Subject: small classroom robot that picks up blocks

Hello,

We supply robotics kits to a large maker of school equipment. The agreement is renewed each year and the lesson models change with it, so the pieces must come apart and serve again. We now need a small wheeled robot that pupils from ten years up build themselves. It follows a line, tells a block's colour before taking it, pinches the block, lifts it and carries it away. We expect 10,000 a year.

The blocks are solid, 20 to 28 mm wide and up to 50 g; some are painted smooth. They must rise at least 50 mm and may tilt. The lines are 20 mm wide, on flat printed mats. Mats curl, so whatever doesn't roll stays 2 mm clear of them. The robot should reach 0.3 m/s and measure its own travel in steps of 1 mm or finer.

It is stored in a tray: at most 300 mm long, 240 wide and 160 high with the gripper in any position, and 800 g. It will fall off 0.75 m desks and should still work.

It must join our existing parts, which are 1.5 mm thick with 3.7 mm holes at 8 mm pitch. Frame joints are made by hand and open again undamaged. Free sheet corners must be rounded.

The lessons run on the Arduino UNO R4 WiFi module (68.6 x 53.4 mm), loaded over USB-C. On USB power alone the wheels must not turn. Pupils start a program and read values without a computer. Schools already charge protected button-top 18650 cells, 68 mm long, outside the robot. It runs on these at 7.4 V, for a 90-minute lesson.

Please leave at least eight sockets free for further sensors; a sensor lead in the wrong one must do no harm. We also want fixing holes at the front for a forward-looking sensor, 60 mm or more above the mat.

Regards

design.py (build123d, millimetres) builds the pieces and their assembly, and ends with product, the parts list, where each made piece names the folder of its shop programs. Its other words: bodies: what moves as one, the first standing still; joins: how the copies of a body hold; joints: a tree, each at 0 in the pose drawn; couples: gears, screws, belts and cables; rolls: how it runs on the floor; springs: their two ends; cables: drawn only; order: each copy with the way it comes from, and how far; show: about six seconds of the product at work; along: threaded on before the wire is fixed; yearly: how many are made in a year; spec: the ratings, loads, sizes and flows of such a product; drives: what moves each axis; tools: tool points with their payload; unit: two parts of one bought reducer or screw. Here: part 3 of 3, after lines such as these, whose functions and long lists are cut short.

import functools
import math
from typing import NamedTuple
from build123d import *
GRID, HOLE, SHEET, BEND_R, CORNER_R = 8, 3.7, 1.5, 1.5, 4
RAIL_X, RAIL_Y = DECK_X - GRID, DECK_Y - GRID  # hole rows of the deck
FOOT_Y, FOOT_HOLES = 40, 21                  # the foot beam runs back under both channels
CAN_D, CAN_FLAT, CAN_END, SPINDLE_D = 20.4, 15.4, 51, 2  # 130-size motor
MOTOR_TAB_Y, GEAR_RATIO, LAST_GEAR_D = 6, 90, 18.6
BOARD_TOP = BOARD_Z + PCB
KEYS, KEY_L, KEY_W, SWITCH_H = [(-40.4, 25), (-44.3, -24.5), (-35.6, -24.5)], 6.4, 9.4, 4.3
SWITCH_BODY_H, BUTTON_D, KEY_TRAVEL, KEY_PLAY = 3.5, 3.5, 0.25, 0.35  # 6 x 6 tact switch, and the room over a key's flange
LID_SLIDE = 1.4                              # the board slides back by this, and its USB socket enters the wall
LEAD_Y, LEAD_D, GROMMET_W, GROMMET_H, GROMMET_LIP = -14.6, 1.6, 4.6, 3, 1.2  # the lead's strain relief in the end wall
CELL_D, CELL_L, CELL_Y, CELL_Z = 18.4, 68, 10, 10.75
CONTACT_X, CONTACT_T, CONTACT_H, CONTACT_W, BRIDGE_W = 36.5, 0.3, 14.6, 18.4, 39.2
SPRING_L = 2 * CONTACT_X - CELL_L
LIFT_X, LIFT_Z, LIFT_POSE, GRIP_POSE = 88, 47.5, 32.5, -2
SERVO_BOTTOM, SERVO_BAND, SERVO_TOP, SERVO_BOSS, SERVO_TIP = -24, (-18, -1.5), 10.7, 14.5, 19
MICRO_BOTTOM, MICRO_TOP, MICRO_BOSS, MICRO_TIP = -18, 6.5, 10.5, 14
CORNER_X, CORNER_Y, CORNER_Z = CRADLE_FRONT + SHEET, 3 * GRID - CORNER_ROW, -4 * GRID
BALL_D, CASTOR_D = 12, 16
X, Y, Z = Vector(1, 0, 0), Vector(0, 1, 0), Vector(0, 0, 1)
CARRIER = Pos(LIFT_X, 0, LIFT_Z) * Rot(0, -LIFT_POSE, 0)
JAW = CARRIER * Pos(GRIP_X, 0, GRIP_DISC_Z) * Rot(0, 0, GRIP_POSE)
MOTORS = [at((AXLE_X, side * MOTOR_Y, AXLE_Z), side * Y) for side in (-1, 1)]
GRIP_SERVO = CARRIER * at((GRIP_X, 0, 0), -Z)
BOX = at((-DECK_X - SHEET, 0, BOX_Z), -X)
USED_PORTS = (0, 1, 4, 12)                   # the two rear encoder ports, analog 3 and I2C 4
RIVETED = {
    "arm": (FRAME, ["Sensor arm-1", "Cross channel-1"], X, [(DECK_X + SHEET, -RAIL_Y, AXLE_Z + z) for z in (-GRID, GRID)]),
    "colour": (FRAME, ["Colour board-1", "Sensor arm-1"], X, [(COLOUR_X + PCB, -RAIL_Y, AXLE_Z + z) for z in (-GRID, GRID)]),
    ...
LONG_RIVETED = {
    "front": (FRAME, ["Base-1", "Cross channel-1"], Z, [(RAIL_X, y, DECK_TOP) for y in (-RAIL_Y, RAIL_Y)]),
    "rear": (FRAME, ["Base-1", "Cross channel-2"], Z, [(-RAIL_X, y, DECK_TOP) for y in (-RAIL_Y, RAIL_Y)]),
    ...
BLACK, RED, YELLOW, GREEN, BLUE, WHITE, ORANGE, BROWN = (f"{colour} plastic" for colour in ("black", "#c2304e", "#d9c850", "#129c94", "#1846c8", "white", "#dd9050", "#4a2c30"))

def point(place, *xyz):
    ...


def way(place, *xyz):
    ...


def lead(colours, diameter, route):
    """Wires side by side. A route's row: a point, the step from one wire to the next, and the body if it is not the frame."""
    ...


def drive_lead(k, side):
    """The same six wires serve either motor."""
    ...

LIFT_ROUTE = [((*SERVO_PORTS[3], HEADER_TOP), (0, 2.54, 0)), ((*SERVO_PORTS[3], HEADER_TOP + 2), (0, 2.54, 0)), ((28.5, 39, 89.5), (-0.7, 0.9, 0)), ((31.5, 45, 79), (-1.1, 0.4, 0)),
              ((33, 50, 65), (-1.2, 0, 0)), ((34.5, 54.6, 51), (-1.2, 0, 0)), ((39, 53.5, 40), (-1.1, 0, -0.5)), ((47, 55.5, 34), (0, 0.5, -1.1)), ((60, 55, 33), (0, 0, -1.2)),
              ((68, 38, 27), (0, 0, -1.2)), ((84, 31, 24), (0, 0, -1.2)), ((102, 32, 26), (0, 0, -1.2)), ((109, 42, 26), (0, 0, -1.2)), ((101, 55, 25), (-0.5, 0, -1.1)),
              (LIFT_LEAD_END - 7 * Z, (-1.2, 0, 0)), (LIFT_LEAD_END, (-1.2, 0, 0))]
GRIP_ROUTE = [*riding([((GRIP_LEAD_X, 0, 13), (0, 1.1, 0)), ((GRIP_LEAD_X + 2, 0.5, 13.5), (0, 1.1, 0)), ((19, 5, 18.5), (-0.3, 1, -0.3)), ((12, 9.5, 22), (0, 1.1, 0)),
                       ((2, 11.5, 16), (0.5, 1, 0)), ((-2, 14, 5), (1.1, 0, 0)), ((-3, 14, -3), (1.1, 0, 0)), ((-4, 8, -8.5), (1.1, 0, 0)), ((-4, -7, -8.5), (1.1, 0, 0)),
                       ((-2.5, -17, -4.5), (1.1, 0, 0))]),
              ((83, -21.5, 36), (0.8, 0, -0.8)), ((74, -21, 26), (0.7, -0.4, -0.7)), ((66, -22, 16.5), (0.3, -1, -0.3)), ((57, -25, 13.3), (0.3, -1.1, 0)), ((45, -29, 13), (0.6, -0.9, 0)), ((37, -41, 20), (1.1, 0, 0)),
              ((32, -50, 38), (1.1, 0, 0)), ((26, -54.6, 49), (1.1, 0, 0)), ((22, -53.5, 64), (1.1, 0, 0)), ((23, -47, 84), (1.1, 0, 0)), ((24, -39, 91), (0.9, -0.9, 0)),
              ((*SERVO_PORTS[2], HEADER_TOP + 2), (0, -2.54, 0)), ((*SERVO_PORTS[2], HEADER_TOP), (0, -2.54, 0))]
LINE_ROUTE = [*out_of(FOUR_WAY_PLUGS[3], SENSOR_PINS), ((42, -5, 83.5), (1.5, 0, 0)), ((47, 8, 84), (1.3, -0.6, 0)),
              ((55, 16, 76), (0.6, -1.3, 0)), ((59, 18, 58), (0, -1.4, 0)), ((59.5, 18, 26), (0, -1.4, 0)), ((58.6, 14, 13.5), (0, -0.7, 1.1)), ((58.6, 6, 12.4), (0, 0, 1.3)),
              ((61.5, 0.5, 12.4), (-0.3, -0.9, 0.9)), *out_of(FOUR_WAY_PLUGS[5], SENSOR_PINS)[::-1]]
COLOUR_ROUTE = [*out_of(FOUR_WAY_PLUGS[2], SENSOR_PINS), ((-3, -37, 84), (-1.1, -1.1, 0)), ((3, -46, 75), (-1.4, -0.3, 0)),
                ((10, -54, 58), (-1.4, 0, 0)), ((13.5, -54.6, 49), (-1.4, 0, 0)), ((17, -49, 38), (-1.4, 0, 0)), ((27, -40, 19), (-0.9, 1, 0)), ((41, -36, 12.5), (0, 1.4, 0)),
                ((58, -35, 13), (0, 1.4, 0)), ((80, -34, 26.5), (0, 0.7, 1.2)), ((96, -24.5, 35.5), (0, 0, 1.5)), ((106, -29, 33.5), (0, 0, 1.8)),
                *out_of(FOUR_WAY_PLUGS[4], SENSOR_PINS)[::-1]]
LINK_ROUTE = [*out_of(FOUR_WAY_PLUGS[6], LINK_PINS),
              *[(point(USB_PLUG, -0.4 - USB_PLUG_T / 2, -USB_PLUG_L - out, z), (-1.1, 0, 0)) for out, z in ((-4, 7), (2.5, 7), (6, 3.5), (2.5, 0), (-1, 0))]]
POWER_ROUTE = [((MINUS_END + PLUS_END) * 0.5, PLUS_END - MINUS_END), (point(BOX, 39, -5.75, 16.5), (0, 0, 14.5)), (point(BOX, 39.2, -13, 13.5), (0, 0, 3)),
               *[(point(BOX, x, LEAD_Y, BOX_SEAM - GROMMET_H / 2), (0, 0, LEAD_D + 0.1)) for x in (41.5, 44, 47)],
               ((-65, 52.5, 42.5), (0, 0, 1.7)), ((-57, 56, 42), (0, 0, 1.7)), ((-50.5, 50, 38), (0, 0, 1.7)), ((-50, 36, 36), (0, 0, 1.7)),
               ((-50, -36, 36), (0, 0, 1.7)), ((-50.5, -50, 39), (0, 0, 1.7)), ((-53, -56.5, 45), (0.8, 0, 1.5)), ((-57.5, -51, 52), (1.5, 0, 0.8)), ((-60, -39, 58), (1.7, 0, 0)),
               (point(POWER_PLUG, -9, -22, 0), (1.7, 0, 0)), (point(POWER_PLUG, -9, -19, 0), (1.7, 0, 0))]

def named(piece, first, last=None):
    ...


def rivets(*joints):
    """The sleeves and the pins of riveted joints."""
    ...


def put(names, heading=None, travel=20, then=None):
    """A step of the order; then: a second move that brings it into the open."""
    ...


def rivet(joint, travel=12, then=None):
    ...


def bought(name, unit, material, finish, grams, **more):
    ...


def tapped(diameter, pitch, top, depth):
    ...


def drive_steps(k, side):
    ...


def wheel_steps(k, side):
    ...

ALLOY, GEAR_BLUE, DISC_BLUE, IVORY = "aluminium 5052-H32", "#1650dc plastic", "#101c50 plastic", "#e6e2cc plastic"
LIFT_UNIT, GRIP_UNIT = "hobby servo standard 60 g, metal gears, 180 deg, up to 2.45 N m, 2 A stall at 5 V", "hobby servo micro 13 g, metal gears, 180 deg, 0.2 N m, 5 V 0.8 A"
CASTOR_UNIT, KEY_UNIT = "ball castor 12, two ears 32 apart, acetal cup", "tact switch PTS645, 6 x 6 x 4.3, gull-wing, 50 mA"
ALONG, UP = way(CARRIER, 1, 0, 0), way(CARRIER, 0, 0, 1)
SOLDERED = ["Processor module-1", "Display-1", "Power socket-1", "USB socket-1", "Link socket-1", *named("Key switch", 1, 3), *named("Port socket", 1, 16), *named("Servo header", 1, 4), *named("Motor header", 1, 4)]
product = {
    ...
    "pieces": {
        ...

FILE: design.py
        **bought("Lift servo bottom", LIFT_UNIT, "pa6, glass-filled", BLACK, 6), **bought("Lift servo output", LIFT_UNIT, "steel", "steel", 6, threads=tapped(3, 0.5, SERVO_TIP, 7)),
        **bought("Grip servo", GRIP_UNIT, "pa6, glass-filled", "#2c2c30 plastic", 12), **bought("Grip servo output", GRIP_UNIT, "brass", "brass", 1.4, threads=tapped(2, 0.4, MICRO_TIP, 5.5)),
        **bought("Castor cup", CASTOR_UNIT, "pom", BLACK, 2.6), **bought("Castor ball", CASTOR_UNIT, "bearing steel", "chrome", 7.1),
        **bought("Processor module", "Arduino UNO R4 WiFi module on pin headers, VIN 6-24 V or USB, 0.3 A, 5 V out 1.2 A", "FR4", "#14508c plastic", 27),
        **bought("Display", "OLED display module 0.91 inch, 38 x 12, 128 x 32 pixels, I2C, 3.3 V", "glass", "#66666c plastic", 2.5),
        **bought("Key switch", KEY_UNIT, "pa6", BLACK, 0.25), **bought("Key button", KEY_UNIT, "pom", BLACK, 0.06),
        **bought("Power socket", "DC socket 5.5 x 2.1 for boards, 24 V 5 A", "pbt", BLACK, 1.6),
        **bought("Power plug", "DC plug 5.5 x 2.1, right-angle, on twin lead, 5 A", "pvc", BLACK, 5),
        **bought("USB socket", "USB-C socket, 16 pins, raised 5.9, four through-hole shell legs, for programming", "stainless steel", "stainless steel", 0.7),
        **bought("USB plug", "USB-C plug, right-angle, on a four-wire USB 2.0 lead", "pvc", BLACK, 1.8),
        **bought("Link socket", "JST PH socket, 4 pins, side entry, surface mount", "pa66", IVORY, 0.5),
        **bought("Lead grommet", "strain relief grommet for a 1.5 wall, moulded on the twin lead", "soft pvc", BLACK, 0.1),
        **bought("Fuse", "fuse 5 A, axial pins, moulded body 7 x 2.4", "pbt", GREEN, 0.3),
        **bought("Colour chip", "colour sensor chip, I2C, 2.4 x 2 x 0.65", "FR4", BLACK, 0.01),
        **bought("Port socket", "JST PH socket, 4 pins, top entry", "pa66", IVORY, 0.3), **bought("Sensor socket", "JST PH socket, 4 pins, side entry", "pa66", IVORY, 0.4),
        **bought("Motor socket", "JST PH socket, 6 pins, side entry", "pa66", WHITE, 0.5),
        **bought("Four-way plug", "JST PH plug, 4 ways, crimped", "pa66", WHITE, 0.3), **bought("Six-way plug", "JST PH plug, 6 ways, crimped", "pa66", WHITE, 0.4),
        **bought("Servo header", "pin header 2.54, 3 pins, 3 A", "pbt", BLACK, 0.2), **bought("Motor header", "pin header 2.54, 2 pins, 3 A", "pbt", BLACK, 0.15),
        **bought("Servo plug", "crimp plug 2.54, 3 ways, 3 A", "pbt", BLACK, 0.6), **bought("Motor plug", "crimp plug 2.54, 2 ways, 3 A", "pbt", BLACK, 0.4),
        **bought("Spacer", "nylon spacer 6 x 3.2 x 8", "pa6", WHITE, 0.2),
        **bought("Cell", "lithium-ion cell 18650, protected, button top, 68 long, 3.7 V 2600 mAh, 5 A", "steel", "#2a7ac0 plastic", 47),
        "Motor screw": {"bought": "ISO7045 M3x25"}, "Spacer screw": {"bought": "ISO7045 M3x16"}, "M3 screw": {"bought": "ISO7045 M3x8"}, "M2 screw": {"bought": "ISO7045 M2x6"},
        "Wheel screw": {"bought": "ISO7045 M2x8"}, "Case screw": {"bought": "TAPPING 2.2x9.5"}, "Cap screw": {"bought": "TAPPING 2.2x16"},
        "Box screw": {"bought": "ISO7045 M3x10"}, "M3 nut": {"bought": "ISO10511 M3"}, "M2 nut": {"bought": "ISO4032 M2"},
    },
    "bodies": {
        "frame": ["Base-1"],
        "right wheel": ["Rim-1", "Tyre-1", "Gearbox shaft-1", "Wheel screw-1"], "left wheel": ["Rim-2", "Tyre-2", "Gearbox shaft-2", "Wheel screw-2"],
        "right rotor": ["Motor rotor-1", "Encoder magnet-1", "Magnet hub-1"], "left rotor": ["Motor rotor-2", "Encoder magnet-2", "Magnet hub-2"], "castor": ["Castor ball-1"],
        "carrier": ["Lift servo output-1", "Lift disc-1", "M3 screw-1", "Back plate-1", "Servo cradle-1", "Grip servo-1", "Flat plate-1", "Corner bracket-1", "Short finger-1", "Finger sleeve-2",
                    *named("M2 screw", 1, 2), *named("M2 nut", 1, 2), *sum(rivets("lift disc", "cradle", "plate", "corner", "fixed finger"), [])],
        "jaw": ["Grip servo output-1", "Grip disc-1", "M2 screw-3", "Finger angle-1", "Long finger-1", "Finger sleeve-1", *sum(rivets("grip disc", "moving finger"), [])],
        **{f"key {k}": [f"Key-{k}", f"Key button-{k}"] for k in (1, 2, 3)},
    },
    "joins": [
        *[join for name, (_, stack, _, _) in {**RIVETED, **LONG_RIVETED}.items() for sleeve, pin in zip(*rivets(name)) for join in ([sleeve, stack[-1], "stake"], [pin, sleeve, "snap"])],  # the pin sets the sleeve, and both come out again
        *[[name, "Carrier board-1", "solder"] for name in SOLDERED],  # the module only plugs onto its soldered pin strips
        *[[f"Key-{k}", f"Key button-{k}", "rests"] for k in (1, 2, 3)],  # the switch's own dome lifts button and key again
        ["Bezel-1", "Lid-1", "glue"], ["Battery cover-1", "Battery box-1", "snap"],
        ["Lead grommet-1", "Battery box-1", "press"],
        ["Power plug-1", "Power socket-1", "press"], ["USB plug-1", "Processor module-1", "press"], ["Four-way plug-7", "Link socket-1", "press"],  # these plugs and those of the leads hold by the friction of their contacts, and pull out by hand
        *[[name, "Battery box-1", "press"] for name in ("Bridge contact-1", *named("Lead contact", 1, 2))],  # their barbs bite into the walls
        ["Cell spring-1", "Bridge contact-1", "solder"], ["Cell spring-2", "Lead contact-2", "solder"], ["Fuse-1", "Lead contact-1", "solder"],
        ["Finger sleeve-1", "Long finger-1", "press"], ["Finger sleeve-2", "Short finger-1", "press"],  # stretched over the tips
        ["Sensor socket-1", "Colour board-1", "solder"], ["Sensor socket-2", "Line board-1", "solder"], ["Colour chip-1", "Colour board-1", "solder"],
        *[[f"Four-way plug-{k}", f"Port socket-{port + 1}", "press"] for k, port in enumerate(USED_PORTS, 1)],
        *[join for k in (1, 2) for join in (
            [f"Four-way plug-{k + 4}", f"Sensor socket-{k}", "press"], [f"Six-way plug-{k}", f"Motor socket-{k}", "press"],
            [f"Servo plug-{k}", f"Servo header-{k + 2}", "press"], [f"Motor plug-{k}", f"Motor header-{k}", "press"],
            [f"Motor socket-{k}", f"Encoder board-{k}", "solder"], [f"Encoder board-{k}", f"Motor can-{k}", "solder"], [f"Magnet hub-{k}", f"Motor rotor-{k}", "press"],
            [f"Tyre-{k}", f"Rim-{k}", "snap"])],  # a tyre is stretched over the rim's lips, and drives by its grip on the seat
    ],
    "joints": [
        *[{"name": f"{name} wheel", "type": "hinge", "on": "frame", "moves": f"{name} wheel", "at": list(motor.position), "axis": [0, 1, 0]} for name, motor in zip(("right", "left"), MOTORS)],
        *[{"name": f"{name} rotor", "type": "hinge", "on": "frame", "moves": f"{name} rotor", "at": list(point(motor, CAN_END, 0, 0)), "axis": [1, 0, 0]} for name, motor in zip(("right", "left"), MOTORS)],
        {"name": "castor", "type": "hinge", "on": "frame", "moves": "castor", "at": [RAIL_X, 0, BALL_D / 2], "axis": [0, 1, 0]},  # the ball rolls every way
        # Both servos turn 180 degrees; these are the parts of that turn that the build uses, clear of floor, colour sensor and fixed finger.
        {"name": "lift", "type": "hinge", "on": "frame", "moves": "carrier", "at": [LIFT_X, FOOT_Y - SERVO_BOSS, LIFT_Z], "axis": [0, -1, 0], "range": [-40, 60]},
        {"name": "grip", "type": "hinge", "on": "carrier", "moves": "jaw", "at": list(point(GRIP_SERVO, 0, 0, MICRO_BOSS)), "axis": list(UP), "range": [-38, 20]},
        *[{"name": f"key {k}", "type": "slide", "on": "frame", "moves": f"key {k}", "at": [x, y, BOARD_TOP + SWITCH_BODY_H], "axis": [0, 0, -1], "range": [0, KEY_TRAVEL]}
          for k, (x, y) in enumerate(KEYS, 1)],
    ],
    "couples": [{"follows": f"{name} rotor", "drive": f"{name} wheel", "ratio": side * GEAR_RATIO, "between": [f"Motor rotor-{k}", f"Gearbox shaft-{k}"], "unit": True}
                for k, name, side in ((1, "right", -1), (2, "left", 1))],
    "drives": [
        *[{"joint": f"{name} wheel", "by": [f"Gearbox-{k}", f"Gearbox shaft-{k}"], "rated": 0.098, "peak": 0.18, "speed": 678} for k, name in ((1, "right"), (2, "left"))],
        {"joint": "lift", "by": ["Lift servo top-1", "Lift servo output-1"], "rated": 0.8, "peak": 2.45, "speed": 350},
        {"joint": "grip", "by": ["Grip servo-1", "Grip servo output-1"], "rated": 0.07, "peak": 0.2, "speed": 600},
    ],
    "tools": [{"on": "Short finger-1", "at": list(point(CARRIER, CORNER_X + 7 * GRID, CORNER_Y - SHEET, CORNER_Z + GRID)), "payload_kg": 0.05}],
    "rolls": {"along": [1, 0, 0], "wheels": [["right wheel", "Tyre-1"], ["left wheel", "Tyre-2"], ["castor", "Castor ball-1"]]},
    "springs": [{"copy": f"Cell spring-{k}", "from": ["frame", list(point(BOX, side * CONTACT_X, side * CELL_Y, CELL_Z))],
                 "to": ["frame", list(point(BOX, side * (CONTACT_X - SPRING_L), side * CELL_Y, CELL_Z))]} for k, side in ((1, -1), (2, 1))],

    # Rails: VM 7.4 V, 5 A from two protected cells through the 5 A fuse on their plus contact, the barrel plug, the board's own fuse and the power key's transistor (the board takes 6 to 24 V);
    #   servo 5 V, 4 A from the step-down converter, through a 2 A resettable fuse at each servo header;
    #   logic 5 V, 1.2 A from the processor module, which runs on VM or on USB; it reaches the sensor and encoder ports through a 0.5 A resettable fuse;
    #   3.3 V, 0.3 A from the logic rail for the motor processor and the display.
    # USB: the rear wall's socket goes by the link lead into the module's own USB-C, which loads the sketch. The module also loads the motor processor,
    #   over their serial line, when the boot key is held as the USB cable goes in.
    # Right and left motor (0.82 A stall each): a bridge driver each (dead time, 1.5 A limit, thermal cut-out), motor headers 1 and 2, red and black wires to the six-way plugs.
    # Right and left encoder: interrupt inputs of the motor processor that bear 5 V, rear encoder ports, four wires to the six-way plugs.
    # Lift servo (2 A): servo header 4. Grip servo (0.8 A): servo header 3; its lead leaves the carrier 5 from the lift axis, and its loop gives the 6 mm that the lift takes.
    # Line sensor: I2C port 4. Colour sensor: the last port of the right row. There are no brakes.
    # Pulling the plug cuts all drives; so does the motor processor, at the power key or when the cells run low. USB feeds no drive. The cells are charged outside the robot.
    "cables": [
        *drive_lead(0, -1), *drive_lead(1, 1), *lead([RED, WHITE, GREEN, BLACK], 1, LINK_ROUTE),
        *lead([BROWN, RED, ORANGE], 1.1, LIFT_ROUTE), *lead([BROWN, RED, ORANGE], 1.1, GRIP_ROUTE),
        *lead([BLUE, WHITE, RED, BLACK], 1.3, LINE_ROUTE), *lead([BLUE, WHITE, RED, BLACK], 1.3, COLOUR_ROUTE), *lead([BLACK, BLACK], LEAD_D, POWER_ROUTE),
    ],
    "order": [
        {"group": "controller", "steps": [
            {"group": "module", "steps": [put("Processor module-1"), put("USB plug-1", -X)]},
            {"group": "electronics", "steps": [put("Carrier board-1"), put(SOLDERED[1:2] + SOLDERED[5:] + named("Key button", 1, 3), Z), put(SOLDERED[2:5], -Z),
                                               put("Four-way plug-7", -Y, 10, -20 * Z), put("@module", -Z)]},
            put("Lid-1"), put("Bezel-1", Z), put(named("Key", 1, 3), -Z, 30), put("@electronics", X, LID_SLIDE, -30 * Z), put("Base-1", -Z, 30), put(named("Case screw", 1, 4), -Z, 35)]},
        {"group": "nose", "steps": [
            {"group": "line sensor", "steps": [put("Line board-1"), put("Sensor socket-2", Z), put("Four-way plug-6", -X, 25)]},
            {"group": "colour sensor", "steps": [put("Colour board-1"), put("Colour chip-1", X), put("Sensor socket-1", X), put("Four-way plug-5", Y)]},
            put("Cross channel-1"), put("Upright-1", X), *rivet("upright", 20), put(["Castor cup-1", "Castor ball-1"], -Z), *rivet("castor", 25),
            put("Sensor arm-1", -Y, 25), *rivet("arm", 12, 30 * Z), put("@colour sensor", X), *rivet("colour", 20), put("Finger angle-2", X), *rivet("brace", 20),
            put(named("Spacer", 1, 2), -Z, 20), put("@line sensor", -Z, 20), put(named("Spacer screw", 1, 2), -Z, 30), put(named("M3 nut", 7, 8), Z, 8, 60 * X)]},
        # Each servo's lead goes through its window first, and the case is tipped in after it
        {"group": "gripper", "steps": [
            {"group": "jaw", "steps": [put("Grip disc-1"), put("Finger angle-1", -UP), *rivet("grip disc", 22), put("Long finger-1", -Y), *rivet("moving finger"),
                                       put("Finger sleeve-1", way(JAW, 1, 0, 0), 40)]},
            {"group": "fixed jaw", "steps": [put("Flat plate-1"), put("Corner bracket-1", ALONG), *rivet("corner", 45), put("Short finger-1", -Y, 40), *rivet("fixed finger", 40),
                                             put("Finger sleeve-2", ALONG, 40)]},
            put("Servo cradle-1"), put(["Grip servo-1", "Grip servo output-1"], -UP, 30), put(named("M2 screw", 1, 2), -UP, 25), put(named("M2 nut", 1, 2), UP, 25),  # pliers hold these nuts, close by the case
            put("@jaw", -UP, 20), put("M2 screw-3", -UP, 25), put("@fixed jaw", ALONG, 15, 50 * UP), *rivet("plate", 12, 30 * UP)]},
        {"group": "lift", "steps": [
            {"group": "hub", "steps": [put("Lift disc-1"), put("Back plate-1", -Y), *rivet("lift disc", 12, 50 * ALONG)]},
            put("Foot beam-1"), put("Servo bracket-1", Z), *rivet("bracket", 25),
            put(["Lift servo top-1", "Lift servo body-1", "Lift servo bottom-1", "Lift servo output-1"], -Y, 35), *rivet("ears", 30),
            put("@hub", -Y), put("M3 screw-1", -Y, 50), put("@gripper", ALONG, 14, -70 * Y), *rivet("cradle", 12, -50 * Y)]},
        {"group": "tail", "steps": [
            put("Cross channel-2"), put("Battery plate-1", -X), put("Battery box-1", -X), put(named("Box screw", 1, 2), -X, 35), put(named("M3 nut", 5, 6), X),
            {"group": "bridge", "steps": [put("Bridge contact-1"), put("Cell spring-1", Y)]}, {"group": "minus", "steps": [put("Lead contact-2"), put("Cell spring-2", -Y)]},
            {"group": "plus", "steps": [put("Lead contact-1"), put("Fuse-1", Y)]},
            put("@bridge", -X, 25), put("@minus", -X, 25), put("@plus", -X, 25), put("Lead grommet-1", -X), put(named("Cell", 1, 2), -X, 25),
            put("Battery cover-1", -X)]},  # the cover is hooked in at the tall end and swung shut
        drive_steps(1, -1), drive_steps(2, 1),
        put("@nose"), put("@lift", X, 180), *rivet("tie", 25), *rivet("foot", 25),
        put("@controller", -X, 5, 50 * Z), *rivet("front", 55), put("@tail", -X, 30), *rivet("rear", 55), *rivet("heel", 25),
        put("@drive 1", -Y, 30), *rivet("right", 55), put("@drive 2", Y, 40), *rivet("left", 55), *wheel_steps(1, -1), *wheel_steps(2, 1),
        put(named("Four-way plug", 1, 4) + named("Servo plug", 1, 2) + named("Motor plug", 1, 2), Z, 35), put("Six-way plug-1", -Y, 35), put("Six-way plug-2", Y, 35), put("Power plug-1", -X, 45),
    ],
    "show": [
        {"move": {"key 2": KEY_TRAVEL}, "seconds": 0.15}, {"move": {"key 2": 0}, "seconds": 0.15},
        {"move": {"lift": -32, "grip": -30}, "seconds": 1}, {"move": {"roll": 120}, "seconds": 1.5}, {"move": {"grip": 12}, "seconds": 0.7},
        {"move": {"lift": 30}, "seconds": 1}, {"move": {"roll": 0}, "seconds": 1.3}, {"move": {"lift": 0, "grip": 0}, "seconds": 0.7},
    ],
    "spec": {"grams": 700, "volts": 7.4},
}
